We need a small pneumatic pick and place unit for the stations of our transfer line, where people still move parts between two nests by hand. Our own automation group will build about twelve a year, for this line only. Parts weigh up to 1 kg and are 30 to 65 mm wide, up to 50 mm front to back and 45 mm tall, held by their left and right sides at mid height. The nests are open to the front and no wider than the part, with 60 mm free below its middle on either side. Bring the part at least 75 mm out to the front, carry it 110 to 150 mm to the left and set it in level. It may lean on the way. The second nest rides on a shuttle that can be away when you need, and we can pack it up to 35 mm higher. A full cycle may take 7 s. Changing to another width must need no tools.

It hangs from the line's 25 mm h9 tooling bar, which runs left to right 770 mm above the middle of the part in the first nest; we can shim that nest. The guard's roof is 80 mm above the bar's centre. There's also an eye for an 8 mm pin, which we can set where you like. You get 6 bar air and three valves that vent both sides when the guard opens or someone hits the emergency stop. Even then the arm must stay put and keep its part. Position signals go to the 24 V controller through one M12 plug.

Fitters lean on things, so a 150 N hand at the gripper mustn't upset its settings. One person hangs it: 15 kg at most. There's oil mist about, and nobody greases on schedule. Aim for €2,500 each. Our toolroom is one machinist and one fitter, with no money for moulds or dies.

---

## What the station asks for

The part makes two moves: off its nest to the front, then sideways. With the grip, that uses all three valves, so every other adjustment is set by hand. The hard load is the hand: 150 N at the gripper, 770 mm below the bar, is 115 N·m. The low roof means that the mechanism hangs under the bar.

## Sideways without leaning the part

| Option | At the brief's limits | Result |
|---|---|---|
| One rigid swinging arm | 110 mm of travel on a 666 mm arm turns the part 2 × asin(55/666) = 9.5° | not level |
| Guided slide | level, but needs a straight rail, wipers and grease | against the price and the greasing |
| Parallelogram, 150 mm links | 110 mm of travel from 4° past vertical lifts the part 37 mm | over 35 mm; from 8° right it lifts only 28 mm, but then swings 44° and wears its ungreased pivots more |
| Parallelogram, 235 mm links | 32° of swing | taken |

The links go from 4° right to 28° left: 235 × (sin 4° + sin 28°) = 127 mm across, and 235 × (cos 4° − cos 28°) = 27 mm up. The second side is a rod with right- and left-hand rod ends, so turning it trims the post upright.

## The swing is weakest at its far end

A 20 × 60 mm round cylinder works between the bracket's levers and an anchor on the main link. Its lever arm falls from 117 to 88 mm as it pushes out, just as the weight's arm grows to 110 mm.

- Available: 188 N × 0.088 m × 0.7 for seal losses and reserve = 11.6 N·m.
- Needed: about 6.7 kg of bracket, post, head and part × 9.81 × 0.110 = 7.2 N·m; link and cylinder add about 1, and the return spring 44 N × 0.059 m = 2.6. Together about 11 N·m.

Beyond the 30% held back, that is a thin margin. Throttles keep the swing to about 45°/s. The arm's 0.13 J (½ × 7.5 kg × 0.185² m²/s²) goes into the cylinder's air cushions. A hardened Ø10 dog in the link then settles on a stop screw, about 1 mm before the piston bottoms. At home it rests with 21 N·m / 0.052 m = 400 N.

## Pivots that nobody greases

Both link pivots have a ground 12 mm pin in two flanged, oil-soaked bushes. A hand pushing to the back puts 150 N × 0.67 m = 100 N·m on the upper pivot. Over bushes 28 mm apart that is 3.6 kN each, or 25 MPa on 12 × 12 mm: a rare static load, not a running one, but over the 20 MPa or so that makers commonly allow sintered bronze at rest. The upper bushes must be of a stronger self-lubricating kind; longer ones would sit closer together and still bear 21 MPa. The link is 15 × 24 mm. Its weakest section is at the dog's hole, where 92 N·m gives about 150 MPa in S235. The walls beside that hole are only 2.5 mm, and what the dog's press fit adds there must be worked out.

## Off the nest to the front

Turning the whole unit on its bar would move every kilogram of it. Instead only the post tilts, on an axle 365 mm above the grip: 15° gives 365 × sin 15° = 94 mm. A 20 × 20 mm cylinder behind the post drives it on an arm of 74 to 70 mm.

- Available at full tilt: 188 × 0.070 × 0.7 = 9.2 N·m.
- Needed: less than 5.3 kg × 9.81 × 0.094 m = 4.9 N·m, as if all the mass hung at the grip.

Drawn in, the cylinder holds a stud on a hardened button 23 mm behind the axle, with 158 × 0.074 / 0.023 = 510 N. The short arm is a compromise: 0.05 mm of wear there is 0.8 mm at the grip.

The lower back edge of a 50 mm deep part, 387.5 mm below the axle, dips √(387.5² + 25²) − 387.5 = 0.8 mm as it leaves. It stays below floor level until it is 25 mm in front of the grip's axis, so both nest floors must be hollowed to its arc, 388.3 mm about the axle. The part then stands on its front and back lower edges.

## Gripping 30 to 65 mm

A compact 20 × 35 mm cylinder pushes a jaw towards an anvil on the same axis, so the rod carries no moment from the grip. The anvil slides 19 mm and is locked by a thumb screw on a 4° flat, which the grip wedges tighter. A hand on the anvil's tail pushes the other way; the screw's hold against that has yet to be calculated. The gap runs from 26 mm closed to 80 mm open. Friction holds 2 × 0.2 × 130 N = 52 N, or 26 N at 0.1 on oily faces, against 10 N of weight.

The grip-closed switch is set on the part, so it moves with the width too. A clamp screw for a key would miss the need for no tools, so both grip switches have a knurled M3 one with a 10 mm head. Fingers give it about 0.1 N·m: 0.1 / (0.18 × 0.003) = 185 N, and 0.15 × 185 = 28 N of friction, for a switch and cable that weigh less than 1 N. A hand that leans on the switch along its groove with 150 N shifts it, so there the hand's need is missed: before release the switch needs a shield that takes the push and still lets fingers reach the screw.

The head's angle is set once, within ±10°, and clamped by an M10 nut. At 40 N·m it gives 40 / (0.18 × 0.010) = 22 kN, and 0.15 × 22,000 × 0.0103 = 34 N·m of friction. The hand asks 150 × 0.135 = 20 N·m at the jaw, and 150 × 0.186 = 28 N·m at the thumb screw's head.

The same nut on the post's axle gets only 10 N·m and thread locker, because it clamps the switch's flag on a shoulder of about 17 mm². At 40 N·m that shoulder would sink into the flag collar and lock the hinge.

## Hanging it up

A split steel clamp with six M5 screws grips the bar. An 8 mm stud on a diagonal stay enters the eye and stops the unit creeping round. The 8 mm thick stay can't carry the hand's 115 N·m; the clamp's friction must. That takes 115 / (6 × 0.15 × 0.025) = 5.1 kN in each screw, or 7.7 kN at 0.1 on an oily bar, more than an M5 of class 8.8 is usually tightened to. Their class and torque must be set before release.

## Air, signals and a stopped arm

The valves vent both sides, so a holding valve with three double pilot checks sits on the stay and traps the air in each cylinder. For service it is bled by hand, and the spring draws the arm home. That moves the open linkage near the hand at the buttons, so safe bleeding is missed: before release the bleed must be changed to work from outside the shut guard. Where it sits on the guard, and how its tubes run there, has to be worked out with the line. The longer tubes this takes trap more air, which lets a stopped arm settle further, so they must be in place for the tests of leakage and settling. Two tubes run down a slotted sleeve on the side rod; the others hang in free loops long enough for both moves. Six switches report the ends of each movement to a junction box: six signals and two supply wires fill an 8-pin M12 plug.

## Pieces and how they are made

| Pieces | Material | Process and what it asks |
|---|---|---|
| Beam, post | S235, painted | sawn bar and tube, welded; fits reamed after welding |
| Clamp | S235, plated | turned, milled or laser-cut; all but the cap welded |
| Main link, beam fork, anchor, tilt clevis | S235, blackened | milled; seats reamed, in forked pieces before the slot is cut |
| Stay, levers, stop plate, cylinder plate | S355, 6061-T6, S235, 6061-T6 | laser-cut flat, then drilled |
| Pivot bracket, bracket fork, head | 6061-T6, anodised | milled blocks; light, as they swing |
| Pivot pins | 16MnCr5 | turned, case-hardened, ground |
| Axles, jaw, anvil, small pins | 42CrMo4 | turned from heat-treated bar |
| Cylinder spacers | phosphor bronze | turned, reamed |
| Rod sleeve | acetal | turned, slots milled |

At twelve a year nothing earns a casting, and no piece made for the unit needs a mould or die. Whether one machinist and one fitter can keep up isn't shown; their hours have to be estimated. Most screwed joints are located by 4 mm dowels, so a piece goes back where it was. Cylinders, bushes, rod ends, switches and fittings are bought.

## Building and servicing it

Weld and coat the beam, clamp foot and post. Dowel the clamp and fork to the beam, pin the link and fit the stop plate. Build the bracket with its levers and pin it below, then add the side rod, spring and swing cylinder. Hang the post, its cylinder and the head; finish with stay, sensors and lines. The levers' dowel holes are reamed together with their bracket, so those three stay a set. Main pins come out after one screw and its disc, cylinder pins after one clip.

## Check against the brief

| Target | Verdict |
|---|---|
| 1 kg part | met for holding: 26 N, even oily, against 10 N; the swing's thin margin is to be tested |
| 30 to 65 mm wide, no tools | width met: 27 to 76 mm; no tools met: fingers turn the anvil's thumb screw and the grip-closed switch's knurled screw, which a leaning hand can still shift, see the 150 N hand |
| 50 mm deep, 45 mm tall | height met: the legs end 26 mm above the grip's axis; depth missed by 0.8 mm on flat nest floors, until the line agrees to hollow them |
| 75 mm to the front | met: 94 mm |
| 110 to 150 mm left, up to 35 mm higher | met: 127 and 27 mm |
| Set in level | met by equal sides, once trimmed |
| 60 mm free below the part's middle | met at the first nest: 51 mm used; missed at the second until the line agrees to cut back the first nest's edge, see below |
| 7 s cycle | 6 s planned, if the shuttle can leave and the next part be fed in the 1.2 s of the swing back, and the shuttle return in the 1.2 s of the swing out, which the line has to say; to be tested |
| 25 mm bar, 770 mm drop | met: 769.4 mm, shim the nest |
| Roof at 80 mm | met: the stud ends 55 mm up |
| 8 mm eye, 6 bar, three valves, one M12 plug | met |
| Stays put and keeps its part | missed while it is bled by hand, as the spring then moves the arm; otherwise to be tested, for leakage and for how far the arm settles when it is stopped in mid-swing |
| 150 N hand | missed at the grip-closed switch, until it has a shield: 28 N of friction against 150 N; missed at the upper bushes: 25 MPa against 20; to be tested: bar clamp, head clamp, anvil lock and the thin walls at the dog. Away from its stops the arm gives way against air |
| 15 kg | estimated 11 to 13 kg; to be weighed |
| No greasing | missed at the cylinders' rear pins, which run in plain metal and need self-lubricating bushes; otherwise to be tested: main pivots are oil-soaked but unsealed, and the rod ends must be ordered greaseless |
| €2,500 | not costed, so prices must be gathered before release; served by pivots instead of slides, standard cylinders and flat laser-cut pieces |

The gripper is 242 to 258 mm long and travels only 127 mm, so at home it stands in the second nest's place. The shuttle must be away before the post comes in. At the second nest the thumb screw's head reaches at least 96 mm to the right of a 65 mm part's middle, and that only with the anvil fully back, while a 65 mm wide first nest starts at 127 − 32.5 = 94 mm. That nest's edge must be cut back; how much it can spare, and so how far back the anvil must stand, is for the line to say. The next part may be fed only while the post is out. The linkage is open and may run only inside the guard. The model doesn't have the bleed that works from outside the guard, its longer tubes, the switch's shield, the stronger upper bushes, the rear pins' bushes or the cut nests.

design.py (build123d, millimetres) builds the pieces and their assembly, and ends with product, the parts list, where each made piece names the folder of its shop programs. Its other words: bodies: what moves as one, the first standing still; joins: how the copies of a body hold; joints: a tree, each at 0 in the pose drawn; after: joints that move first; holds_by: the pair that keeps a setting, or hand, or load; stops: copies that meet at the end of a range; loops: pins that close a linkage; springs: their two ends; cables: drawn only; order: each copy with the way it comes from, and how far; show: about six seconds of the product at work; stands: false if it is held, hung or bolted down; mounted: what a wall, door or bench holds; comes_out: pulls right out; part_of: the larger machine; carries: the load of its use; yearly: how many are made in a year; spec: the ratings, loads, sizes and flows of such a product; drives: what moves each axis; tools: tool points with their payload; tolerances: datums, sizes and fits that matter, by piece. Part 1 of 3:

FILE: design.py
"""Pneumatic pick and place unit: a parallelogram swing arm that hangs from a tooling bar and grips between a jaw and an anvil."""

import functools
import math

from build123d import *


UP, DOWN, LEFT, RIGHT, FRONT, BACK = (0, 0, 1), (0, 0, -1), (-1, 0, 0), (1, 0, 0), (0, -1, 0), (0, 1, 0)
STANDING, HANGING = (Align.CENTER, Align.CENTER, Align.MIN), (Align.CENTER, Align.CENTER, Align.MAX)
PITCH = {3: 0.5, 4: 0.7, 5: 0.8, 6: 1, 8: 1.25, 10: 1.5}  # metric coarse
CLEARANCE = {4: 4.5, 5: 5.5, 6: 6.6}
COUNTERBORE = {5: 9.5, 6: 11}
POINT = 0.182  # height of a 140 degree drill point, in diameters
LEAD, MOUTH = 0.5, 1  # lead-in chamfers: of bores and shafts, and of forks
DOWEL, DOWEL_DEEP, TIGHT = 4, 6.5, 0.02  # hardened dowels 4 x 12, pressed into one side, locate the screwed joints
DOWEL_SLIP = DOWEL + 0.03  # the holes that go on to a pair of dowels

# Parallelogram: A and D on the beam, B and C on the pivot bracket
LINK, SPAN = 235, 170
LEAN = 4  # of the link at its home stop
SWING = 32

# Split clamp for a 25 mm h9 tooling bar
CLAMP_D, CLAMP_L, CLAMP_X = 46, 62, -16
BAR, CLAMP_GAP = 25, 1
CLAMP_SCREWS = [(x, y) for x in (-22, 0, 22) for y in (-17.5, 17.5)]
CAP_SEAT, CLAMP_FLAT = 6.5, 21  # from the bar's axis: the cap screws' seats, and the neck's face
NECK_W, NECK_D, NECK_H = 20, 28, 27
NECK_NOTCH = NECK_W + 0.1
PAD_W, PAD_D, PAD_T = 50, 56, 8
PAD_SCREWS = [(x, y) for x in (-18, 18) for y in (-21, 21)]
PAD_DOWELS = [(-18, 0), (18, 0)]

# Beam, rod lug and forks
BEAM_L, BEAM_W, BEAM_T, BEAM_END = 260, 60, 12, 38
BEAM_DROP = 35  # from the beam's underside to A and D
BEAM_CLIP_X, BEAM_SPARE_X = -204, 30
LUG_T, LUG_R, LUG_HEEL, LUG_FOOT = 8, 12, 20, 34
FORK_W, FORK_D, FORK_THROAT = 38, 60, 17
FORK_B_DROP, FORK_B_CORNER = 41, 9
FORK_A_SCREWS, FORK_A_DOWELS = [(12, 8), (-12, -8)], [(-12, 8), (12, -8)]
FORK_B_SCREWS, FORK_B_DOWELS = [(-5, -9), (-5, 9)], [(-14, -11), (-14, 11)]
CHEEK_HOLE_X, CHEEK_HOLE_Z = 13, 11
RECESS_D, RECESS_DEEP = 22, 5

# Main pivots and bushes
PIVOT, PIVOT_PLAY, PLAY = 12, 0.02, 0.05  # bores are H7; the play comes off the shaft
BUSH_SEAT, BUSH_L, BUSH_FLANGE, BUSH_T = 18, 12, 24, 3  # oil-soaked sintered bronze, ISO 2795
PRESS, END_FLOAT = 0.04, 0.2
KEEPER_D, KEEPER_T = 19, 2
PIN_SHORT = 0.1
HUB_D, HUB_L = 28, 34
FORK_GAP = HUB_L + 2 * BUSH_T + END_FLOAT + 2 * PIN_SHORT  # the end float is left when the keepers have drawn the cheeks in
PIVOT_L = FORK_D - 2 * RECESS_DEEP
LINK_W, LINK_D, BLEND = 15, 24, 7

# Swing stops: a dog in the link's back runs in a window of the stop plate.
# The cylinder's air cushions take the arm's 0.13 J; the dog then creeps on to a hardened screw, and rests there with 400 N.
DOG, DOG_L, DOG_IN, DOG_AT = 10, 45, 17, 52
STOP_T, STOP_LEFT, STOP_TAB_TOP = 15, -46, -8
STOP_Y = 6  # the stop screws lie 9 before the stay, so that a ring spanner reaches their nuts
TAB_CLIP_X = -37.5
STOP_SCREWS = [(-11, 22), (11, 22)]
STOP_WINDOW_AT, STOP_WINDOW = (-10.5, -49), (43, 20)
HOME_STOP = (DOG_AT * math.sin(math.radians(LEAN)) + DOG / 2, -DOG_AT * math.cos(math.radians(LEAN)))
OUT_STOP = (DOG_AT * math.sin(math.radians(LEAN - SWING)) - DOG / 2, -DOG_AT * math.cos(math.radians(LEAN - SWING)))

# Stay, which carries the lines: x runs from its foot to its stud
STAY_L, STAY_W, STAY_SLOPE = 540, 25, 52
STAY_T = 8
STAY_FOOT = (161, -308)  # from A
STAY_SCREWS = (310, 362)
STAY_CLIP_AT = 7
VALVE_SCREWS, JUNCTION_SCREWS, LOOM_CLIP_AT = (20, 97), (164, 274), 290
STUD_BLOCK_L, STUD_BLOCK_T = 66, 12
STUD_SCREWS = (19, 37, 55)  # from the stay's upper end
STAY_STUD_D, STAY_STUD_L = 8, 60
STAY_STUD_IN = 12  # the stud enters an eye on the line's frame, and keeps the unit from turning on its bar

# Anchor on the link: origin on the link's left face
ANCHOR_AT, ANCHOR_T, ANCHOR_D, ANCHOR_W = 80, 7, 42, 26
ANCHOR_TOP, ANCHOR_FOOT, ANCHOR_SCREW_Y, STRAP_T = 24, 16, 16.5, 8
ROD_PIN_AT, UPPER_SPRING_AT = (-24.5, 15), (-13.5, -10)
PIN, SPRING_PIN = 8, 6
E_CLIP = {PIN: (6, 12, 0.7), SPRING_PIN: (4, 9, 0.7)}  # DIN 6799: groove, outside, thickness
EYE_R, EYE_T, EYE_L, EYE_BORE, EYE_THREAD = 9, 12, 29, 12, 18
SIDE_PLAY, CLIP_FLOAT = 0.4, 0.3

# Swing cylinder 20 x 60 and tilt cylinder 20 x 20, ISO 6432, with air cushions: origin on the rear pivot
CYL_BORE, CYL_STROKE, TILT_STROKE = 20, 60, 20
CYL_TUBE, CYL_CAP_D, CYL_CAP_L, CYL_BASE = 21.3, 27, 16, 71
CYL_SHOULDER, TILT_SHOULDER = CYL_BASE + CYL_STROKE, CYL_BASE + TILT_STROKE
CYL_NOSE_D, CYL_NOSE_L, CYL_ROD, CYL_ROD_OUT, CYL_THREAD = 22, 20, 8, 24, 20
CYL_EYE_R, CYL_EYE_W, CYL_PORT = 11, 16, 9.73  # ports G1/8
CYL_PORTS, TILT_PORTS = [(CYL_EYE_R + CYL_CAP_L / 2, shoulder - CYL_CAP_L / 2) for shoulder in (CYL_SHOULDER, TILT_SHOULDER)]
NEEDLE_D, NEEDLE_TURN = 4, 55  # each cushion's needle screw, beside the port
CYL_SWITCHES, TILT_SWITCH = (40, 98), 61
SPACER_D, SPACER_SEAT, SPACER_L = 14, 11, 7.8
SPRING_D = 12
SPRING_WIRE, SPRING_COILS, SPRING_FREE = 1.5, 75, 132  # with 9 N wound in, it pulls 24 N at home and 44 N out

# Side rod
ROD_D, ROD_THREAD, ROD_ENGAGED = 10, 15, 10
ROD_END_H, BALL_W, BALL_D = 30, 9, 12.7  # rod end M6, DIN ISO 12240-4 K
BALL_SPACER, BALL_SPACER_D, BALL_SPACER_SEAT, BALL_SPACER_BORE, TOMMY_HOLE = 3, 12, 9, 6.1, 3
ROD_L = LINK - 2 * (ROD_END_H - ROD_ENGAGED)
SLEEVE_D, SLEEVE_L, SLEEVE_AT = 24, 60, 22
SLEEVE_SLOT, SLEEVE_SLOT_DEEP, SLEEVE_ROOM_D, SLEEVE_ROOM_L = 4.5, 4.2, 13, 13
SLEEVE_BORE, SLEEVE_SCREW_AT, ROD_GROOVE_D, ROD_GROOVE_W = ROD_D + 0.2, 20, 8, 3.2
ROD_GROOVE_Z = LINK / 2 - SLEEVE_AT - SLEEVE_SCREW_AT

# Pivot bracket and levers: origin on B
BRACKET_D, BRACKET_TOP, BRACKET_UNDER, BRACKET_STEP = 32, -23, -51, -FORK_W / 2 - SIDE_PLAY
POST_X, AXLE_Z, EAR_DROP = -51, -67, 15
LEVER_T, LEVER_R, LEVER_FOOT, LEVER_SPACER_D = 6, 9, -43, 14
SPIGOT_L = LEVER_T - 0.5  # of the spacers that are pressed into the levers
CYLINDER_X, LOWER_SPRING_AT, SPARE_HOLE, SPARE_HOLE_PITCH = -132, (-92, -12), 3, 9
LEVER_SCREWS = [(-81, -35), (-94, -35)]
LEVER_DOWELS = [(-79, -27.5), (-94, -27.5)]  # reamed through both levers and the bracket together
SENSOR_RISE, SENSOR_L = 34, 30
SENSOR_GAP = 1.5  # three quarters of its range
OIL_HOLE, OIL_HOLE_X = 3, -2

# Post: origin on the upper tilt axle, which lies near its front face
POST, POST_WALL, POST_Y, POST_CENTRES, END_PLATE_T = 50, 3, 13, 230, 5
BOSS_D, BOSS_L, BOSS_FLAT, CROSS_PIN, CROSS_PIN_X = 28, 64, 12, 5, -22
CROSS_PIN_L, CROSS_PIN_WALL, CROSS_PIN_CHAMFER, CROSS_PIN_SLOT = BOSS_D, 1, 1, 0.6  # ISO 8752
TUBE_L = POST_CENTRES - 2 * (BOSS_FLAT + END_PLATE_T)
POST_TILT, HEAD_TILT = 15, 10
STUD_LUG, STUD_LUG_L, STUD_AT, STUD_L = 16, 22, (-40, 23, -47), 45
STUD_X = STUD_AT[0] + POST / 2  # from the post's left face
HEEL_Y, HEEL_H = 30, 20  # on the bracket's left ear, over the stud
BUTTON_D, BUTTON_H, BUTTON_SHANK, BUTTON_IN = 10, 6, 6, 9  # DIN 6321 A
SADDLE_SCREWS, SADDLE_SLEEVE_D = [(2, -24), (2, -35)], 8
SADDLE_SLEEVE_HOLE = SADDLE_SLEEVE_D + 0.2
SADDLE_W, SADDLE_T, SADDLE_H = 28, 12, 22
SADDLE_WAYS, SADDLE_SQUEEZE = [(9, 5), (15.5, 4)], 0.4  # place and width of a groove for each grip switch's cable
LABEL_W, LABEL_L, LABEL_T, LABEL_TOP = 32, 166, 0.2, -45

# Tilt drive: the cylinder stands behind the post, from a clevis on the bracket down to one on the post.
# It swings the gripper 94 mm to the front, off its nest, and ends on its own cushion; drawn in, it holds the stud on its button.
TILT_Y, TILT_REAR_Z, TILT_RESERVE = 74, 10, 1
TILT_CENTRES = TILT_SHOULDER + CYL_ROD_OUT + CYL_ROD / 2 + EYE_L + TILT_RESERVE
CLEVIS_W, CLEVIS_R, CLEVIS_THROAT, CLEVIS_BLEND = ANCHOR_W, 10, 14, 9
CLEVIS_BASE_W, CLEVIS_BASE_T, CLEVIS_ROOT, CLEVIS_UNDER, CLEVIS_TOP = 44, 14, 16, 17, 43
CLEVIS_SCREWS = [(-14, 31), (14, 31)]
CLEVIS_DOWELS = [(-14, 22), (14, 22)]
POST_CLEVIS_FOOT, POST_CLEVIS_ROOT = 50, 6
CLEVIS_REACH, POST_CLEVIS_REACH = TILT_Y - BRACKET_D / 2, TILT_Y - POST_Y - POST / 2

# Tilt hinges: places along x from the post's middle. The post's is a plain pivot, whose nut is drawn to 10 N m only. The head's is set once and clamped:
# its nut, drawn to 40 N m, presses the left ear on the boss with 22 kN. That holds 34 N m; a hand at the jaw asks 20 N m.
LEFT_EAR_T, RIGHT_EAR_T, EAR_GAP = 15, 22, 0.5
COLLAR_D, FLAG_T, FLAG_W, FLAG_L, STOP_COLLAR_T, TOE = 30, 12, 10, 38, 15, 16
NUT_D, NUT_L, NUT_FLATS, NUT_FLAT_L, WASHER_T = 20, 24, 17, 10, 2
AXLE_HEAD_L, AXLE_FLAT_L = 10, 6
SQUARE, SQUARE_PILOT, SQUARE_SHORT, PIN_SLOT_W, PIN_SLOT_L = 10, 10.3, 0.6, 5.1, 6
AXLE_M, AXLE_THREAD, AXLE_RELIEF, AXLE_RELIEF_D = 10, 14, 3, 7.7
EAR_X = BOSS_L / 2 + EAR_GAP  # inner faces
BRACKET_LEFT, BRACKET_RIGHT, CLAMPED_EAR_X = -EAR_X - LEFT_EAR_T, EAR_X + RIGHT_EAR_T, -BOSS_L / 2 - LEFT_EAR_T
POST_SQUARE, POST_SHOULDER = BRACKET_LEFT - BUSH_T - END_FLOAT / 2, BRACKET_RIGHT + BUSH_T + END_FLOAT / 2
HEAD_SQUARE, HEAD_AXLE_END = CLAMPED_EAR_X + 1, BRACKET_RIGHT + AXLE_FLAT_L
FLAG_X, STOP_COLLAR_X = POST_SQUARE - FLAG_T, CLAMPED_EAR_X - STOP_COLLAR_T  # outer faces
SENSOR_AT = (POST_X + FLAG_X + FLAG_T / 2, AXLE_Z + SENSOR_RISE)  # from B

# Head: origin on the lower tilt axle
HEAD_DROP, BOX_LEFT, BOX_RIGHT, BOX_D, BOX_H = 28, -71, 29, 80, 46
FLANGE_RIGHT, ROOF_T = 57, 12
BOX_WALL, POCKET_R = 6, 9
EAR_D, EAR_SCREW_Y, EAR_HOLE, EAR_HOLE_AT = 32, 9, 3, (-2, -10)
BOX_SCREW_AT = (-2, -29)
LEG_T, LEG_H, LEG_SCREW_Y, LEG_DOWEL_Y = 20, 35, 28, 14
HANGER_Z, HANGER_SCREW_Y, HANGER_TOP = -93, 10, -80
TANG_Z, TANG_TOP, TANG_DOWEL_Z = -98, -88, 6
TOE_DROP = (HEAD_DROP - TOE * math.sin(math.radians(HEAD_TILT))) / math.cos(math.radians(HEAD_TILT))
BOX_UNDER = -HEAD_DROP - BOX_H
LEG_UNDER = BOX_UNDER - LEG_H

# Grip cylinder, 20 x 35, with the body and fixing holes of ISO 21287 and a longer rod: origin on its front face
GRIP_Z, GRIP_E, GRIP_L, GRIP_HOLES, GRIP_PLATE_T, GRIP_SEAM = -135, 35.5, 72, 22, 8, 0.5
GRIP_STROKE, GRIP_CAP, GRIP_ROD, GRIP_ROD_OUT, GRIP_FLATS = 35, 12, 10, 14, 9
GRIP_PORTS, GRIP_PORT_Z, GRIP_GROOVE_Z = (-6, -66), 5, -9
GRIP_SCREWS = [(y, z) for y in (-GRIP_HOLES / 2, GRIP_HOLES / 2) for z in (-GRIP_HOLES / 2, GRIP_HOLES / 2)]
JAW_D, JAW_T = 24, 12
JAW_FLATS, JAW_FLAT_L, JAW_STUD = 22, 5, 10

# Anvil and its holder: origin in the holder's left face, on the anvil's axis, which is the jaw's. Parts are 27 to 76 wide.
HOLDER_L, HOLDER_D, HOLDER_OVER, HOLDER_UNDER, TANG_T = 46, 32, 12, 16, 10
ANVIL_D, ANVIL_PAD_D, ANVIL_PAD_L, ANVIL_TRAVEL = 10, 24, 12, 19
LOCK_X, LOCK_L, LOCK_TIP, LOCK_HEAD_D, LOCK_HEAD_T, LOCK_BOSS_D, LOCK_BOSS_L = 37, 40, 6.8, 30, 6, 16, 6
ANVIL_CLIP = (7, 14, 0.9)  # DIN 6799
RAMP, RAMP_FROM, RAMP_END_R = 4, 12, 2  # the thumb screw bears on a sloping flat, so the grip wedges it tighter


def facing(way, spot):
    """A place at spot whose z axis points along way."""
    return Plane(spot, z_dir=way).location


def turned(*outline):
    """A body of revolution about z through (diameter, z) corners."""
    with BuildPart() as body:
        with BuildSketch(Plane.XZ):
            Polygon(*[(d / 2, z) for d, z in outline], align=None)
        revolve(axis=Axis.Z)
    return body.part


def holes(shape, way, *spots):
    """Sinks a hole of that shape at each spot of a face that looks along way."""
    with Locations(*[facing(way, spot) for spot in spots]):
        add(shape, mode=Mode.SUBTRACT)


def drilled(d, depth, point=False):
    return turned((0, 0), (d, 0), (d, -depth), (0, -depth - POINT * d * point))


def tapped(m, depth):
    """A blind thread, with its core hole two pitches deeper."""
    core, floor = round(m - PITCH[m] + 0.01, 1), -depth - 2 * PITCH[m]
    return turned((0, 0), (m, 0), (m, -depth), (core, -depth), (core, floor), (0, floor - POINT * core))


def reamed(d, depth):
    """A blind H7 hole."""
    core, floor = round(d - 0.2, 1), -depth - 0.8
    return turned((0, 0), (d + 0.6, 0), (d, -0.3), (d, -depth), (core, -depth), (core, floor), (0, floor - POINT * core))


def seat(d, length, ends=1):
    """A through H7 bore with a lead-in at its mouth, or at both ends."""
    far = [(d, LEAD - length), (d + 2 * LEAD, -length)] if ends == 2 else [(d, -length)]
    return turned((0, 0), (d + 2 * LEAD, 0), (d, -LEAD), *far, (0, -length))


def counterbored(m, sunk, depth):
    return turned((0, 0), (COUNTERBORE[m], 0), (COUNTERBORE[m], -sunk), (CLEARANCE[m], -sunk), (CLEARANCE[m], -depth), (0, -depth))


def countersunk(m, depth):
    """For ISO 10642."""
    return turned((0, 0), (2.24 * m, 0), (CLEARANCE[m], (CLEARANCE[m] - 2.24 * m) / 2), (CLEARANCE[m], -depth), (0, -depth))


def fork_slot(gap, depth, length, mouth):
    """Cuts a slot with a lead-in, sunk into the plane of its mouth and along that plane's x."""
    half = [(gap / 2 + MOUTH, 0), (gap / 2, -MOUTH), (gap / 2, -depth)]
    with BuildSketch(Plane(mouth.origin, x_dir=mouth.y_dir, z_dir=mouth.x_dir)) as section:
        Polygon(*half, *[(-u, v) for u, v in reversed(half)], align=None)
    extrude(section.sketch, amount=length / 2, both=True, mode=Mode.SUBTRACT)


def spanner_flats(across, top, length):
    """Cuts two flats on a round along z."""
    with BuildSketch(Plane.XY.offset(top)) as cuts:
        with GridLocations(2 * across, 1, 2, 1):
            Rectangle(across, across)
    extrude(cuts.sketch, amount=-length, mode=Mode.SUBTRACT)


def ring(outside, inside, length, edge=0.3):
    with BuildPart() as body:
        Cylinder(outside / 2, length, align=STANDING)
        if edge:
            chamfer(body.edges().filter_by(GeomType.CIRCLE), edge)
        Cylinder(inside / 2, length, align=STANDING, mode=Mode.SUBTRACT)
    return body.part


def on_stay(along):
    """x and z, from A, of a point on the stay's middle line."""
    return STAY_FOOT[0] - along * math.cos(math.radians(STAY_SLOPE)), STAY_FOOT[1] + along * math.sin(math.radians(STAY_SLOPE))


def on_ramp(z):
    """How far from the anvil's axis its flat lies."""
    return (ANVIL_D - PLAY) / 2 - (z - RAMP_FROM) * math.tan(math.radians(RAMP))


RAMP_LINE = [(-on_ramp(z) - RAMP_END_R / math.cos(math.radians(RAMP)), z) for z in (RAMP_FROM - 4, LOCK_X + 4)]
THUMB_DROP = on_ramp(LOCK_X - LOCK_TIP / 2) + LOCK_L
A_Z = LINK * math.cos(math.radians(LEAN)) - AXLE_Z + POST_CENTRES - GRIP_Z + THUMB_DROP + LOCK_HEAD_T


# ---------------------------------------------------------------- clamp and beam


def clamp_half(side):
    with BuildPart() as half:
        with BuildSketch(Plane.YZ):
            Circle(CLAMP_D / 2)
            Circle(BAR / 2, mode=Mode.SUBTRACT)
        extrude(amount=CLAMP_L / 2, both=True)
        chamfer(half.edges().filter_by(GeomType.CIRCLE), LEAD)
        split(bisect_by=Plane.XY.offset(side * CLAMP_GAP / 2), keep=Keep.TOP if side > 0 else Keep.BOTTOM)
    return half.part


def make_clamp_cap():
    with BuildPart() as cap:
        add(clamp_half(1))
        holes(counterbored(5, CLAMP_D / 2 - CAP_SEAT, CLAMP_D / 2), UP, *[(x, y, CLAMP_D / 2) for x, y in CLAMP_SCREWS])
    return cap.part


def make_clamp_body():
    with BuildPart() as body:
        add(clamp_half(-1))
        with Locations((0, 0, -CLAMP_FLAT)):  # the notch locates it on the neck for welding
            Box(NECK_NOTCH, CLAMP_D, CLAMP_D, align=HANGING, mode=Mode.SUBTRACT)
        holes(drilled(5, CLAMP_D / 2), UP, *[(x, y, 0) for x, y in CLAMP_SCREWS])
    return body.part


def make_clamp_neck():
    with BuildPart() as neck:
        with BuildSketch():
            RectangleRounded(NECK_W, NECK_D, 3)
        extrude(amount=NECK_H)
    return neck.part


def make_clamp_pad():
    """Dowelled to the beam, and screwed from under it."""
    with BuildPart() as pad:
        with BuildSketch():
            RectangleRounded(PAD_W, PAD_D, 3)
        extrude(amount=PAD_T)
        holes(drilled(6, PAD_T), DOWN, *[(x, y, 0) for x, y in PAD_SCREWS])
        holes(seat(DOWEL_SLIP, PAD_T), DOWN, *[(x, y, 0) for x, y in PAD_DOWELS])
    return pad.part


def make_beam():
    """Origin on its underside, above A."""
    with BuildPart() as beam:
        with Locations((BEAM_END - BEAM_L / 2, 0, 0)):
            Box(BEAM_L, BEAM_W, BEAM_T, align=STANDING)
        holes(counterbored(6, 6.5, BEAM_T), DOWN, *[(CLAMP_X + x, y, 0) for x, y in PAD_SCREWS])
        holes(reamed(DOWEL - TIGHT, DOWEL_DEEP), UP, *[(CLAMP_X + x, y, BEAM_T) for x, y in PAD_DOWELS])
        holes(drilled(6, BEAM_T), UP, *[(x, y, BEAM_T) for x, y in FORK_A_SCREWS])
        holes(reamed(DOWEL_SLIP, DOWEL_DEEP), DOWN, *[(x, y, 0) for x, y in FORK_A_DOWELS])
        holes(tapped(4, 9), FRONT, *[(x, -BEAM_W / 2, BEAM_T / 2) for x in (BEAM_CLIP_X, BEAM_SPARE_X)])
    return beam.part


def make_rod_lug():
    """Origin on D, in its front face. The rod end's ball bears on its boss."""
    with BuildPart() as lug:
        with BuildSketch(Plane.XZ) as side:
            Polygon((LUG_R, 0), (LUG_R, BEAM_DROP), (-LUG_FOOT, BEAM_DROP), (-LUG_FOOT, BEAM_DROP - 4), (-LUG_HEEL, BEAM_DROP - 9), (-LUG_R, 0), align=None)
            fillet(side.vertices().filter_by_position(Axis.X, -LUG_HEEL - 1, -LUG_HEEL + 1), BLEND)
            Circle(LUG_R)
        extrude(amount=-LUG_T)
        with BuildSketch(Plane.XZ):
            Circle(BALL_SPACER_D / 2)
        extrude(amount=BALL_SPACER)
        holes(drilled(6, LUG_T + BALL_SPACER), BACK, (0, LUG_T, 0))
    return lug.part


def fork(base, corner=0):
    """A fork round the y axis whose base lies at z = base; its cheeks' tips are round, or have their corners cut."""
    side = math.copysign(1, base)
    with BuildPart() as body:
        with BuildSketch(Plane.XZ) as cheek:
            with Locations((0, base / 2)):
                Rectangle(FORK_W, abs(base))
            if corner:
                Rectangle(FORK_W, FORK_W)
                chamfer(cheek.vertices().group_by(Axis.Y)[-1], corner)
            else:
                Circle(FORK_W / 2)
        extrude(amount=FORK_D / 2, both=True)
        fork_slot(FORK_GAP, FORK_W / 2 + FORK_THROAT, FORK_W, Plane((0, 0, -side * FORK_W / 2), x_dir=RIGHT, z_dir=(0, 0, -side)))
        for way in (FRONT, BACK):
            y = way[1] * FORK_D / 2
            holes(drilled(RECESS_D, RECESS_DEEP), way, (0, y, 0))
            holes(seat(PIVOT, PIVOT_L / 2), way, (0, way[1] * PIVOT_L / 2, 0))
            holes(drilled(DOWEL - TIGHT, FORK_D / 2), way, *[(x, y, side * CHEEK_HOLE_Z) for x in (-CHEEK_HOLE_X, CHEEK_HOLE_X)])
    return body.part


def make_beam_fork():
    with BuildPart() as body:
        add(fork(BEAM_DROP))
        holes(counterbored(6, 6.5, BEAM_DROP - FORK_THROAT), DOWN, *[(x, y, FORK_THROAT) for x, y in FORK_A_SCREWS])
        holes(reamed(DOWEL - TIGHT, DOWEL_DEEP), UP, *[(x, y, BEAM_DROP) for x, y in FORK_A_DOWELS])
        holes(tapped(6, 12), BACK, *[(x, FORK_D / 2, z) for x, z in STOP_SCREWS])
    return body.part


def make_bracket_fork():
    with BuildPart() as body:
        add(fork(-FORK_B_DROP, FORK_B_CORNER))
        holes(counterbored(6, 6.5, FORK_B_DROP - FORK_THROAT), UP, *[(x, y, -FORK_THROAT) for x, y in FORK_B_SCREWS])
        holes(reamed(DOWEL_SLIP, DOWEL_DEEP), DOWN, *[(x, y, -FORK_B_DROP) for x, y in FORK_B_DOWELS])
    return body.part


def make_stop_plate():
    """Origin on A, in the face that lies on the fork."""
    half = FORK_W / 2
    with BuildPart() as plate:
        with BuildSketch(Plane.XZ) as side:
            Polygon((-half, BEAM_DROP - 2), (-half, STOP_TAB_TOP), (-71, STOP_TAB_TOP), (-71, -31), (STOP_LEFT, -33), (STOP_LEFT, -62), (-34, -76), (6, -76), (half, -62), (half, BEAM_DROP - 2), align=None)
            fillet(side.vertices(), 4)
            with Locations(STOP_WINDOW_AT):
                RectangleRounded(*STOP_WINDOW, 4, mode=Mode.SUBTRACT)
            Circle(RECESS_D / 2, mode=Mode.SUBTRACT)  # the pivot pin and its keeper pass here
        extrude(amount=-STOP_T)
        holes(drilled(CLEARANCE[6], STOP_T), BACK, *[(x, STOP_T, z) for x, z in STOP_SCREWS])
        holes(drilled(DOWEL_SLIP, STOP_T), BACK, *[(x, STOP_T, CHEEK_HOLE_Z) for x in (-CHEEK_HOLE_X, CHEEK_HOLE_X)])
        holes(drilled(6, STOP_T), BACK, *[(x, STOP_T, z) for x, z in map(on_stay, STAY_SCREWS)])
        holes(drilled(6, half), RIGHT, (half, STOP_Y, HOME_STOP[1]))
        holes(drilled(6, half), LEFT, (STOP_LEFT, STOP_Y, OUT_STOP[1]))
        holes(tapped(4, 9), UP, (TAB_CLIP_X, STOP_T / 2, STOP_TAB_TOP))
    return plate.part


def make_stay():
    """Origin at its foot, on its back; z points to the front."""
    with BuildPart() as stay:
        with BuildSketch() as face:
            Rectangle(STAY_L, STAY_W, align=(Align.MIN, Align.CENTER))
            chamfer(face.vertices(), 3)
        extrude(amount=STAY_T)
        holes(countersunk(5, STAY_T), UP, *[(STAY_L - x, 0, STAY_T) for x in STUD_SCREWS])
        holes(countersunk(6, STAY_T), DOWN, *[(x, 0, 0) for x in STAY_SCREWS])
        holes(drilled(4, STAY_T), UP, *[(x, 0, STAY_T) for x in (STAY_CLIP_AT, *VALVE_SCREWS, *JUNCTION_SCREWS, LOOM_CLIP_AT)])
    return stay.part


def make_stud_block():
    """Origin at the stay's upper end, on the face that lies on the stay."""
    with BuildPart() as block:
        Box(STUD_BLOCK_L, STAY_W - 6, STUD_BLOCK_T, align=(Align.MAX, Align.CENTER, Align.MAX))
        holes(drilled(5, STUD_BLOCK_T), UP, *[(-x, 0, 0) for x in STUD_SCREWS])
        holes(reamed(STAY_STUD_D - TIGHT, STAY_STUD_IN + LEAD), RIGHT, (0, 0, -STUD_BLOCK_T / 2))
    return block.part


# ---------------------------------------------------------------- linkage


def make_main_link():
    """Origin on A; B lies below."""
    with BuildPart() as link:
        with BuildSketch(Plane.XZ) as side:
            with Locations((0, -LINK / 2)):
                Rectangle(LINK_W, LINK)
            with Locations((0, 0), (0, -LINK)):
                Circle(HUB_D / 2)
            fillet([v for v in side.vertices() if abs(abs(v.X) - LINK_W / 2) < 0.01], BLEND)
        extrude(amount=LINK_D / 2, both=True)
        with BuildSketch(Plane.XZ):
            with Locations((0, 0), (0, -LINK)):
                Circle(HUB_D / 2)
        extrude(amount=HUB_L / 2, both=True)
        holes(seat(BUSH_SEAT, HUB_L, 2), BACK, (0, HUB_L / 2, 0), (0, HUB_L / 2, -LINK))
        holes(reamed(DOG - TIGHT, DOG_IN + LEAD), BACK, (0, LINK_D / 2, -DOG_AT))
        holes(reamed(DOWEL - TIGHT, DOWEL_DEEP), LEFT, (-LINK_W / 2, 0, -ANCHOR_AT))
    return link.part


def make_pivot_pin():
    """A little shorter than the fork, so that its keepers grip the cheeks and it can't turn."""
    length = PIVOT_L - PIN_SHORT
    with BuildPart() as pin:
        Cylinder((PIVOT - PIVOT_PLAY) / 2, length)
        chamfer(pin.edges().filter_by(GeomType.CIRCLE), LEAD)
        holes(tapped(5, 10), UP, (0, 0, length / 2))
        holes(tapped(5, 10), DOWN, (0, 0, -length / 2))
    return pin.part


def make_keeper():
    return ring(KEEPER_D, CLEARANCE[5], KEEPER_T)


def make_anchor():
    tip = ANCHOR_TOP - ROD_PIN_AT[1] - ROD_PIN_AT[0]
    with BuildPart() as anchor:
        with BuildSketch(Plane.XZ) as cheek:
            with Locations(ROD_PIN_AT):
                Circle(ANCHOR_TOP - ROD_PIN_AT[1])
            with Locations(UPPER_SPRING_AT):
                Circle(ANCHOR_FOOT + UPPER_SPRING_AT[1])
            Polygon((0, ANCHOR_TOP), (ROD_PIN_AT[0], ANCHOR_TOP), ROD_PIN_AT, UPPER_SPRING_AT, (UPPER_SPRING_AT[0], -ANCHOR_FOOT), (0, -ANCHOR_FOOT), align=None)
            Polygon(*belt_side(ROD_PIN_AT, ANCHOR_TOP - ROD_PIN_AT[1], UPPER_SPRING_AT, ANCHOR_FOOT + UPPER_SPRING_AT[1]), UPPER_SPRING_AT, ROD_PIN_AT, align=None)
        extrude(amount=ANCHOR_W / 2, both=True)
        fork_slot(EYE_T + SIDE_PLAY, tip - ANCHOR_T, 3 * ANCHOR_TOP, Plane((-tip, 0, 0), x_dir=UP, z_dir=LEFT))
        with Locations((0, 0, -ANCHOR_FOOT)):
            Box(ANCHOR_T, ANCHOR_D, ANCHOR_TOP + ANCHOR_FOOT, align=(Align.MAX, Align.CENTER, Align.MIN))
        for (x, z), d in ((ROD_PIN_AT, PIN), (UPPER_SPRING_AT, SPRING_PIN)):
            holes(seat(d, ANCHOR_W), FRONT, (x, -ANCHOR_W / 2, z))
        holes(drilled(5, ANCHOR_T), RIGHT, (0, -ANCHOR_SCREW_Y, 0), (0, ANCHOR_SCREW_Y, 0))
        holes(drilled(DOWEL, ANCHOR_T), RIGHT, (0, 0, 0))
    return anchor.part


def belt_side(a, ra, b, rb):
    """The ends of the line that touches two circles on the right, seen from the first."""
    turn = math.atan2(b[1] - a[1], b[0] - a[0]) - math.acos((ra - rb) / math.dist(a, b))
    return [(x + r * math.cos(turn), y + r * math.sin(turn)) for (x, y), r in ((a, ra), (b, rb))]


def make_anchor_strap():
    with BuildPart() as strap:
        with BuildSketch():
            RectangleRounded(2 * ANCHOR_FOOT, ANCHOR_D + 4, 2)
            with GridLocations(1, 2 * ANCHOR_SCREW_Y, 1, 2):
                Circle(CLEARANCE[5] / 2, mode=Mode.SUBTRACT)
        extrude(amount=STRAP_T)
    return strap.part


def make_rod_eye():
    with BuildPart() as eye:
        with BuildSketch(Plane.XZ):
            Circle(EYE_R)
            Rectangle(2 * EYE_R, EYE_L, align=(Align.CENTER, Align.MAX))
        extrude(amount=EYE_T / 2, both=True)
        holes(seat(EYE_BORE, EYE_T), FRONT, (0, -EYE_T / 2, 0))
        holes(tapped(8, EYE_THREAD), DOWN, (0, 0, -EYE_L))
    return eye.part


def clip_pin(d, grip, hooked=False):
    """A pin with a DIN 6799 groove outside each end of its grip; a spring's hook lies in a third one."""
    (groove, _, clip), at = E_CLIP[d], grip / 2 + CLIP_FLOAT - 0.05
    with BuildPart() as pin:
        Cylinder((d - PLAY) / 2, grip + 6)
        chamfer(pin.edges().filter_by(GeomType.CIRCLE), LEAD)
        with Locations(Location((0, 0, at)), Location((0, 0, -at), (180, 0, 0))):
            add(ring(d + 1, groove, clip + 0.1, 0), mode=Mode.SUBTRACT)
        if hooked:
            with Locations((0, 0, -1)):
                add(ring(d + 1, d - 1.5, 2, 0), mode=Mode.SUBTRACT)
    return pin.part


def make_rod_pin():
    return clip_pin(PIN, ANCHOR_W)


def make_cylinder_pin():
    return clip_pin(PIN, BRACKET_D + 2 * LEVER_T)


def make_upper_spring_pin():
    return clip_pin(SPRING_PIN, ANCHOR_W, True)


def make_lower_spring_pin():
    return clip_pin(SPRING_PIN, BRACKET_D + 2 * LEVER_T, True)


def stepped_spacer(d, length, spigot, hole):
    """Origin on its shoulder; the spigot below it is pressed into a lever."""
    with BuildPart() as spacer:
        Cylinder(d / 2, length, align=STANDING)
        Cylinder((spigot + PRESS) / 2, SPIGOT_L, align=HANGING)
        rims = spacer.edges().filter_by(GeomType.CIRCLE).group_by(Axis.Z)
        chamfer(rims[0] + rims[-1], 0.4)
        holes(hole, UP, (0, 0, length))
    return spacer.part


def make_cylinder_spacer():
    """It also bushes the lever for the cylinder's pin."""
    return stepped_spacer(SPACER_D, SPACER_L, SPACER_SEAT, seat(PIN, SPACER_L + SPIGOT_L, 2))


def make_return_spring():
    return ring(SPRING_D, SPRING_D - 2 * SPRING_WIRE, SPRING_FITTED, 0)


def make_side_rod():
    """M6 right-hand at the top, left-hand at the foot; a tommy bar in the cross hole turns it."""
    shoulder, end = ROD_L / 2 - ROD_THREAD, ROD_L / 2
    upper = [(ROD_D, shoulder - LEAD), (ROD_D - 2 * LEAD, shoulder), (4.6, shoulder), (4.6, shoulder + 2), (6, shoulder + 2), (6, end - 0.8), (4.4, end), (0, end)]
    with BuildPart() as rod:
        add(turned(*[(d, -z) for d, z in reversed(upper)], *upper))
        with Locations((0, 0, ROD_GROOVE_Z - ROD_GROOVE_W / 2)):  # for the sleeve's set screw
            add(ring(ROD_D + 1, ROD_GROOVE_D, ROD_GROOVE_W, 0), mode=Mode.SUBTRACT)
        holes(drilled(TOMMY_HOLE, ROD_D), RIGHT, (ROD_D / 2, 0, 0))
    return rod.part


def make_rod_sleeve():
    """Origin at its top. An air tube lies in a slot on each side. Loosened, it slides down and frees the upper lock nut."""
    with BuildPart() as sleeve:
        Cylinder(SLEEVE_D / 2, SLEEVE_L, align=HANGING)
        chamfer(sleeve.edges().filter_by(GeomType.CIRCLE), 1)
        holes(drilled(SLEEVE_ROOM_D, SLEEVE_ROOM_L), UP, (0, 0, 0))
        holes(drilled(SLEEVE_BORE, SLEEVE_L), UP, (0, 0, 0))
        holes(drilled(3, SLEEVE_D / 2), BACK, (0, SLEEVE_D / 2, -SLEEVE_SCREW_AT))
        with GridLocations(SLEEVE_D, 1, 2, 1):
            Box(2 * SLEEVE_SLOT_DEEP, SLEEVE_SLOT, SLEEVE_L, align=HANGING, mode=Mode.SUBTRACT)
    return sleeve.part


def make_ball_spacer():
    return stepped_spacer(BALL_SPACER_D, BALL_SPACER, BALL_SPACER_SEAT, drilled(BALL_SPACER_BORE, BALL_SPACER + SPIGOT_L))


def make_lever_spacer():
    with BuildPart() as spacer:
        Cylinder(LEVER_SPACER_D / 2, BRACKET_D)
        chamfer(spacer.edges().filter_by(GeomType.CIRCLE), LEAD)
        Cylinder(6 / 2, BRACKET_D, mode=Mode.SUBTRACT)
    return spacer.part


def make_lever():
    """Origin on B, in its front face."""
    with BuildPart() as lever:
        with BuildSketch(Plane.XZ) as side:
            Polygon((-SPAN, LEVER_R), (-SPAN, -LEVER_R), (-146, -LEVER_R), (-131, -20), (-131, LEVER_FOOT), (-74, LEVER_FOOT), (-74, -3), (-114, -3), (-128, LEVER_R), align=None)
            fillet(side.vertices().filter_by_position(Axis.X, 1 - SPAN, 0), 4)
            with Locations((-SPAN, 0)):
                Circle(LEVER_R)
        extrude(amount=-LEVER_T)
        holes(seat(BALL_SPACER_SEAT, LEVER_T, 2), FRONT, (-SPAN, 0, 0))
        holes(seat(SPACER_SEAT, LEVER_T, 2), FRONT, (CYLINDER_X, 0, 0))
        holes(seat(SPRING_PIN, LEVER_T), FRONT, (LOWER_SPRING_AT[0], 0, LOWER_SPRING_AT[1]))
        holes(drilled(SPARE_HOLE, LEVER_T), FRONT, *[(LOWER_SPRING_AT[0] + x, 0, LOWER_SPRING_AT[1] + 2) for x in (-SPARE_HOLE_PITCH, SPARE_HOLE_PITCH)])
        holes(drilled(CLEARANCE[5], LEVER_T), FRONT, *[(x, 0, z) for x, z in LEVER_SCREWS])
        holes(drilled(DOWEL, LEVER_T), FRONT, *[(x, 0, z) for x, z in LEVER_DOWELS])
        holes(drilled(8, LEVER_T), FRONT, (SENSOR_AT[0], 0, SENSOR_AT[1]))  # M8 x 1 for the proximity switch
    return lever.part


def make_pivot_bracket():
    """Origin on B."""
    left, right, foot = POST_X + BRACKET_LEFT, POST_X + BRACKET_RIGHT, AXLE_Z - EAR_DROP
    with BuildPart() as bracket:
        with BuildSketch(Plane.XZ):
            Polygon((left, foot), (right, foot), (right, -FORK_B_DROP), (BRACKET_STEP, -FORK_B_DROP), (BRACKET_STEP, BRACKET_TOP), (left, BRACKET_TOP), align=None)
        extrude(amount=BRACKET_D / 2, both=True)
        with Locations((left, 0, foot)):
            Box(LEFT_EAR_T, HEEL_Y, HEEL_H, align=Align.MIN)
        fork_slot(2 * EAR_X, BRACKET_UNDER - foot, 2 * HEEL_Y, Plane((POST_X, 0, foot), x_dir=BACK, z_dir=DOWN))
        holes(seat(BUSH_SEAT, right - left, 2), LEFT, (left, 0, AXLE_Z))
        holes(drilled(OIL_HOLE, BRACKET_D / 2), FRONT, (OIL_HOLE_X, -BRACKET_D / 2, AXLE_Z))  # it feeds the right bush
        holes(reamed(BUTTON_SHANK - TIGHT, BUTTON_IN + LEAD), DOWN, (POST_X + STUD_AT[0], STUD_AT[1], foot))
        holes(tapped(6, 14.5), UP, *[(x, y, -FORK_B_DROP) for x, y in FORK_B_SCREWS])
        holes(reamed(DOWEL - TIGHT, DOWEL_DEEP), UP, *[(x, y, -FORK_B_DROP) for x, y in FORK_B_DOWELS])
        for way in (FRONT, BACK):
            holes(tapped(5, 11.5), way, *[(x, way[1] * BRACKET_D / 2, z) for x, z in LEVER_SCREWS])
        holes(drilled(DOWEL - TIGHT, BRACKET_D), FRONT, *[(x, -BRACKET_D / 2, z) for x, z in LEVER_DOWELS])
        holes(counterbored(5, 5.5, BRACKET_D), FRONT, *[(POST_X + x, -BRACKET_D / 2, AXLE_Z + z) for x, z in CLEVIS_SCREWS])
        holes(reamed(DOWEL - TIGHT, DOWEL_DEEP), BACK, *[(POST_X + x, BRACKET_D / 2, AXLE_Z + z) for x, z in CLEVIS_DOWELS])
    return bracket.part


def clevis(eye, root, under, top, gap):
    """Two cheeks for a pin along x. They stand on y = 0 between two levels, and taper from y = root to a round end about the eye."""
    lower, upper = belt_side((root, under), 0, eye, CLEVIS_R), belt_side(eye, CLEVIS_R, (root, top), 0)
    with BuildPart() as body:
        with BuildSketch(Plane.YZ):
            with Locations(eye):
                Circle(CLEVIS_R)
            Polygon((0, under), *lower, eye, *upper, (0, top), align=None)
        extrude(amount=CLEVIS_W / 2, both=True)
        holes(seat(PIN, CLEVIS_W), LEFT, (-CLEVIS_W / 2, *eye))
        fork_slot(gap, CLEVIS_R + CLEVIS_THROAT, 2 * POST, Plane((0, eye[0] + CLEVIS_R, eye[1]), x_dir=UP, z_dir=BACK))
    return body.part


def make_tilt_clevis():
    """Origin on the bracket's back, level with the post's axle."""
    with BuildPart() as body:
        add(clevis((CLEVIS_REACH, TILT_REAR_Z), CLEVIS_ROOT, CLEVIS_UNDER, CLEVIS_TOP, CYL_EYE_W + SIDE_PLAY))
        fillet(body.edges().filter_by(Axis.X).sort_by_distance((0, CLEVIS_ROOT, CLEVIS_UNDER))[0], CLEVIS_BLEND)
        with Locations((0, 0, CLEVIS_UNDER)):
            Box(CLEVIS_BASE_W, CLEVIS_BASE_T, CLEVIS_TOP - CLEVIS_UNDER, align=(Align.CENTER, Align.MIN, Align.MIN))
        holes(tapped(5, 10.5), FRONT, *[(x, 0, z) for x, z in CLEVIS_SCREWS])
        holes(reamed(DOWEL_SLIP, DOWEL_DEEP), FRONT, *[(x, 0, z) for x, z in CLEVIS_DOWELS])
    return body.part


# ---------------------------------------------------------------- post and tilt hinges


def make_post_tube():
    """Origin in the middle of its upper end. The screw holes also vent the weldment."""
    with BuildPart() as tube:
        with BuildSketch():
            RectangleRounded(POST, POST, 2 * POST_WALL)
            RectangleRounded(POST - 2 * POST_WALL, POST - 2 * POST_WALL, POST_WALL, mode=Mode.SUBTRACT)
        extrude(amount=-TUBE_L)
        for way, d in ((FRONT, SADDLE_SLEEVE_HOLE), (BACK, CLEARANCE[4])):
            holes(drilled(d, POST_WALL), way, *[(x, way[1] * POST / 2, z + BOSS_FLAT + END_PLATE_T) for x, z in SADDLE_SCREWS])
    return tube.part


def make_saddle_sleeve():
    """It passes the post's front wall and bears on the rear one, so that its screw can't crush the tube."""
    return ring(SADDLE_SLEEVE_D, CLEARANCE[4], POST - POST_WALL)


def make_post_end_plate():
    with BuildPart() as plate:
        with BuildSketch():
            RectangleRounded(POST, POST, 2 * POST_WALL)
        extrude(amount=END_PLATE_T)
    return plate.part


def make_post_boss():
    """The end plate lies in its notch."""
    with BuildPart() as boss:
        with BuildSketch(Plane.YZ):
            Circle(BOSS_D / 2)
        extrude(amount=BOSS_L / 2, both=True)
        chamfer(boss.edges().filter_by(GeomType.CIRCLE), LEAD)
        with Locations((0, 0, -BOSS_FLAT)):
            Box(POST + SIDE_PLAY, BOSS_D, BOSS_D, align=HANGING, mode=Mode.SUBTRACT)
        holes(seat(PIVOT, BOSS_L, 2), LEFT, (-BOSS_L / 2, 0, 0))
        holes(seat(CROSS_PIN, BOSS_D), FRONT, (CROSS_PIN_X, -BOSS_D / 2, 0))
    return boss.part


def make_stud_lug():
    """Origin on the post's left face."""
    with BuildPart() as lug:
        with BuildSketch() as plan:
            Rectangle(STUD_LUG_L, STUD_LUG, align=(Align.MAX, Align.CENTER))
            fillet(plan.vertices().group_by(Axis.X)[0], STUD_LUG / 2 - 1)
        extrude(amount=STUD_LUG / 2, both=True)
        holes(drilled(6, STUD_LUG), UP, (STUD_X, 0, STUD_LUG / 2))
    return lug.part


def make_post_clevis():
    """Origin on the post's back, level with the rod eye's pin."""
    return clevis((POST_CLEVIS_REACH, 0), POST_CLEVIS_ROOT, -POST_CLEVIS_FOOT / 2, POST_CLEVIS_FOOT / 2, EYE_T + SIDE_PLAY)


def make_cable_saddle():
    """Origin on the post's back, between its screws. It clamps two cables, so that no pull reaches the grip switches."""
    pitch = SADDLE_SCREWS[0][1] - SADDLE_SCREWS[1][1]
    with BuildPart() as saddle:
        with Locations((-6, 0, 0)):
            Box(SADDLE_W, SADDLE_T, SADDLE_H, align=(Align.MIN, Align.MIN, Align.CENTER))
        for x, d in SADDLE_WAYS:
            with Locations((x, 0, 0)):
                Box(d, d - SADDLE_SQUEEZE, SADDLE_H, align=(Align.CENTER, Align.MIN, Align.CENTER), mode=Mode.SUBTRACT)
        holes(drilled(4, SADDLE_T), FRONT, (0, 0, -pitch / 2), (0, 0, pitch / 2))
    return saddle.part


def make_label():
    """Self-adhesive film, for the station's number."""
    with BuildPart() as label:
        with BuildSketch():
            RectangleRounded(LABEL_W, LABEL_L, 1)
        extrude(amount=LABEL_T)
    return label.part


def axle_thread(collar_face):
    """Where an axle's thread begins and ends."""
    start = collar_face + SQUARE_SHORT - AXLE_RELIEF
    return start, start - AXLE_THREAD


def axle(collar_face, square_end, shoulder, end):
    """Along z, with its origin at the post's middle: a thread, a square for the collar, the journal, and a head whose flats clock the cross hole."""
    d, head, (start, tip) = PIVOT - PIVOT_PLAY, NUT_D - PLAY, axle_thread(collar_face)
    with BuildPart() as body:
        add(turned((0, tip), (AXLE_M - 2, tip), (AXLE_M, tip + 1), (AXLE_M, start), (AXLE_RELIEF_D, start), (AXLE_RELIEF_D, start + AXLE_RELIEF),
                   (d - 0.6, start + AXLE_RELIEF), (d, start + AXLE_RELIEF + 0.3), (d, shoulder), (head - 2 * LEAD, shoulder), (head, shoulder + LEAD),
                   (head, end - LEAD), (head - 2 * LEAD, end), (0, end)))
        with Locations((0, 0, shoulder - 2)):  # run-out for the grinding wheel
            add(ring(PIVOT + 1, PIVOT - 0.6, 2, 0), mode=Mode.SUBTRACT)
        with BuildSketch(Plane.XY.offset(square_end)):
            Circle(PIVOT)
            Rectangle(SQUARE - PLAY, SQUARE - PLAY, mode=Mode.SUBTRACT)
        extrude(amount=start - square_end, mode=Mode.SUBTRACT)
        spanner_flats(NUT_FLATS, end, AXLE_FLAT_L)
    return body.part


def make_tilt_axle():
    """The nut clamps the flag collar on the square's shoulder; head and collar run on the bushes' flanges."""
    with BuildPart() as body:
        add(axle(FLAG_X, POST_SQUARE, POST_SHOULDER, POST_SHOULDER + AXLE_HEAD_L))
        holes(drilled(CROSS_PIN, PIVOT), FRONT, (0, -PIVOT / 2, CROSS_PIN_X))
    return body.part


def make_head_axle():
    """Its long head turns in the right ear and bears on the boss; the slot lets the nut draw it up past the cross pin."""
    with BuildPart() as body:
        add(axle(STOP_COLLAR_X, HEAD_SQUARE, BOSS_L / 2, HEAD_AXLE_END))
        with BuildSketch(Plane.XZ):
            with Locations((0, CROSS_PIN_X)):
                SlotOverall(PIN_SLOT_L, PIN_SLOT_W, rotation=90)
        extrude(amount=PIVOT / 2, both=True, mode=Mode.SUBTRACT)
    return body.part


def collar(arm, thickness):
    """A collar along z with an arm and a square hole."""
    with BuildPart() as body:
        extrude(arm, amount=thickness)
        holes(drilled(SQUARE_PILOT, thickness), UP, (0, 0, thickness))
        Box(SQUARE, SQUARE, thickness, align=STANDING, mode=Mode.SUBTRACT)
    return body.part


def make_flag_collar():
    """Its flag stands before the proximity switch when the post is in."""
    with BuildSketch() as plan:
        Circle(COLLAR_D / 2)
        Rectangle(FLAG_L, FLAG_W, align=(Align.MIN, Align.CENTER))
        fillet([v for v in plan.vertices() if abs(abs(v.Y) - FLAG_W / 2) < 0.01 and v.X < FLAG_L - 1], BLEND)
    return collar(plan.sketch, FLAG_T)


def make_stop_collar():
    """Its toes meet the head box at full tilt."""
    with BuildSketch() as plan:
        Circle(TOE)
        Rectangle(TOE_DROP, 2 * TOE, align=(Align.MAX, Align.CENTER))
    return collar(plan.sketch, STOP_COLLAR_T)


def make_preload_nut():
    with BuildPart() as nut:
        add(ring(NUT_D, AXLE_M, NUT_L, LEAD))
        spanner_flats(NUT_FLATS, NUT_L, NUT_FLAT_L)
    return nut.part


# ---------------------------------------------------------------- head

EARS_X = (CLAMPED_EAR_X + LEFT_EAR_T / 2, EAR_X + RIGHT_EAR_T / 2)
LEGS_X = (BOX_LEFT + LEG_T / 2, BOX_RIGHT - LEG_T / 2)


def make_head_box():
    top, roof = -HEAD_DROP, -HEAD_DROP - ROOF_T
    with BuildPart() as box:
        with BuildSketch(Plane.XZ):
            Polygon((BOX_LEFT, top), (BOX_LEFT, BOX_UNDER), (BOX_RIGHT, BOX_UNDER), (BOX_RIGHT, roof), (FLANGE_RIGHT, roof), (FLANGE_RIGHT, top), align=None)
        extrude(amount=BOX_D / 2, both=True)
        with BuildSketch(Plane.XY.offset(BOX_UNDER)):
            with Locations(((BOX_LEFT + BOX_RIGHT) / 2, 0)):
                RectangleRounded(BOX_RIGHT - BOX_LEFT - 2 * LEG_T, BOX_D - 2 * BOX_WALL, POCKET_R)
        extrude(amount=BOX_H - ROOF_T, mode=Mode.SUBTRACT)
        holes(counterbored(5, 5.5, ROOF_T), DOWN, *[(x, y, roof) for x in EARS_X for y in (-EAR_SCREW_Y, EAR_SCREW_Y)])
        holes(reamed(DOWEL - TIGHT, DOWEL_DEEP), UP, *[(x, 0, top) for x in EARS_X])
        holes(drilled(5, ROOF_T), UP, (*BOX_SCREW_AT, top))  # a spare thread for a clip, closed by a screw
        holes(tapped(6, 13.5), DOWN, *[(x, y, BOX_UNDER) for x in LEGS_X for y in (-LEG_SCREW_Y, LEG_SCREW_Y)])
        holes(reamed(DOWEL - TIGHT, DOWEL_DEEP), DOWN, *[(x, y, BOX_UNDER) for x in LEGS_X for y in (-LEG_DOWEL_Y, LEG_DOWEL_Y)])
    return box.part

def ear(thickness, bore):
    with BuildPart() as body:
        with BuildSketch(Plane.YZ):
            Circle(EAR_D / 2)
            Rectangle(EAR_D, HEAD_DROP, align=(Align.CENTER, Align.MAX))
        extrude(amount=thickness / 2, both=True)
        holes(seat(bore, thickness, 2), RIGHT, (thickness / 2, 0, 0))
        holes(tapped(5, 11), DOWN, (0, -EAR_SCREW_Y, -HEAD_DROP), (0, EAR_SCREW_Y, -HEAD_DROP))
        holes(reamed(DOWEL, DOWEL_DEEP), DOWN, (0, 0, -HEAD_DROP))
    return body.part


def make_left_ear():
    with BuildPart() as body:
        add(ear(LEFT_EAR_T, PIVOT))
        holes(drilled(EAR_HOLE, 6, point=True), FRONT, (EAR_HOLE_AT[0], -EAR_D / 2, EAR_HOLE_AT[1]))  # a tooling hole
    return body.part


def make_right_ear():
    return ear(RIGHT_EAR_T, NUT_D)


def leg():
    """Origin in the middle of its top."""
    with BuildPart() as body:
        Box(LEG_T, BOX_D, LEG_H, align=HANGING)
        holes(counterbored(6, 6.5, LEG_H), DOWN, (0, -LEG_SCREW_Y, -LEG_H), (0, LEG_SCREW_Y, -LEG_H))
        holes(reamed(DOWEL_SLIP, DOWEL_DEEP), UP, (0, -LEG_DOWEL_Y, 0), (0, LEG_DOWEL_Y, 0))
    return body.part


def make_left_leg():
    """The cylinder plate goes on its left face."""
    z = HANGER_Z - BOX_UNDER
    with BuildPart() as body:
        add(leg())
        holes(tapped(5, 13.5), LEFT, (-LEG_T / 2, -HANGER_SCREW_Y, z), (-LEG_T / 2, HANGER_SCREW_Y, z))
        holes(reamed(DOWEL - TIGHT, DOWEL_DEEP), LEFT, (-LEG_T / 2, 0, z))
    return body.part


def make_right_leg():
    """The anvil holder goes on its right face."""
    z = TANG_Z - BOX_UNDER
    with BuildPart() as body:
        add(leg())
        holes(tapped(5, 13.5), RIGHT, (LEG_T / 2, -HANGER_SCREW_Y, z), (LEG_T / 2, HANGER_SCREW_Y, z))
        holes(reamed(DOWEL - TIGHT, DOWEL_DEEP), RIGHT, (LEG_T / 2, 0, z - TANG_DOWEL_Z), (LEG_T / 2, 0, z + TANG_DOWEL_Z))
    return body.part


def make_cylinder_plate():
    """Origin on the grip cylinder's axis, in the face that lies on the leg."""
    top, z = HANGER_TOP - GRIP_Z, HANGER_Z - GRIP_Z
    with BuildPart() as plate:
        with BuildSketch(Plane.YZ):
            with Locations((0, (top - GRIP_E / 2) / 2)):
                RectangleRounded(GRIP_E, top + GRIP_E / 2, 3)
        extrude(amount=-GRIP_PLATE_T)
        holes(drilled(GRIP_ROD + 2, GRIP_PLATE_T), RIGHT, (0, 0, 0))
        holes(countersunk(5, GRIP_PLATE_T), RIGHT, *[(0, y, dz) for y, dz in GRIP_SCREWS])
        holes(drilled(CLEARANCE[5], GRIP_PLATE_T), RIGHT, (0, -HANGER_SCREW_Y, z), (0, HANGER_SCREW_Y, z))
        holes(drilled(DOWEL, GRIP_PLATE_T), RIGHT, (0, 0, z))
    return plate.part


def make_jaw():
    """Along z, with its origin on the rod's end. Its stud screws into the rod, so that its face is whole."""
    with BuildPart() as jaw:
        add(turned((0, -JAW_STUD), (4.4, -JAW_STUD), (6, 0.8 - JAW_STUD), (6, -2), (4.6, -2), (4.6, 0), (JAW_D - 2 * LEAD, 0), (JAW_D, LEAD),
                   (JAW_D, JAW_T - LEAD), (JAW_D - 2 * LEAD, JAW_T), (0, JAW_T)))
        spanner_flats(JAW_FLATS, JAW_FLAT_L, JAW_FLAT_L)
    return jaw.part


def make_anvil_holder():
    """Its tang lies on the leg's outer face, behind the anvil's face at every setting."""
    top, z = TANG_TOP - GRIP_Z, TANG_Z - GRIP_Z
    hollows = [(10, HOLDER_OVER), (0, 27), (0, HOLDER_OVER)]
    with BuildPart() as holder:
        with BuildSketch(Plane.XZ) as side:
            Polygon((0, -HOLDER_UNDER), (HOLDER_L, -HOLDER_UNDER), (HOLDER_L, HOLDER_OVER), *hollows[:2], (0, top), (-TANG_T, top), (-TANG_T, 18), hollows[2], align=None)
            fillet([side.vertices().sort_by_distance(corner)[0] for corner in hollows], BLEND)
            chamfer(side.vertices().sort_by_distance((HOLDER_L, HOLDER_OVER))[0], 2)
        extrude(amount=HOLDER_D / 2, both=True)
        with Locations((LOCK_X, 0, -HOLDER_UNDER)):
            Cylinder(LOCK_BOSS_D / 2, LOCK_BOSS_L, align=HANGING)
        holes(seat(ANVIL_D, HOLDER_L), RIGHT, (HOLDER_L, 0, 0))
        holes(drilled(8, HOLDER_UNDER + LOCK_BOSS_L), DOWN, (LOCK_X, 0, -HOLDER_UNDER - LOCK_BOSS_L))
        holes(counterbored(5, 5.5, TANG_T), RIGHT, (0, -HANGER_SCREW_Y, z), (0, HANGER_SCREW_Y, z))
        holes(reamed(DOWEL_SLIP, DOWEL_DEEP), LEFT, (-TANG_T, 0, z - TANG_DOWEL_Z), (-TANG_T, 0, z + TANG_DOWEL_Z))
    return holder.part
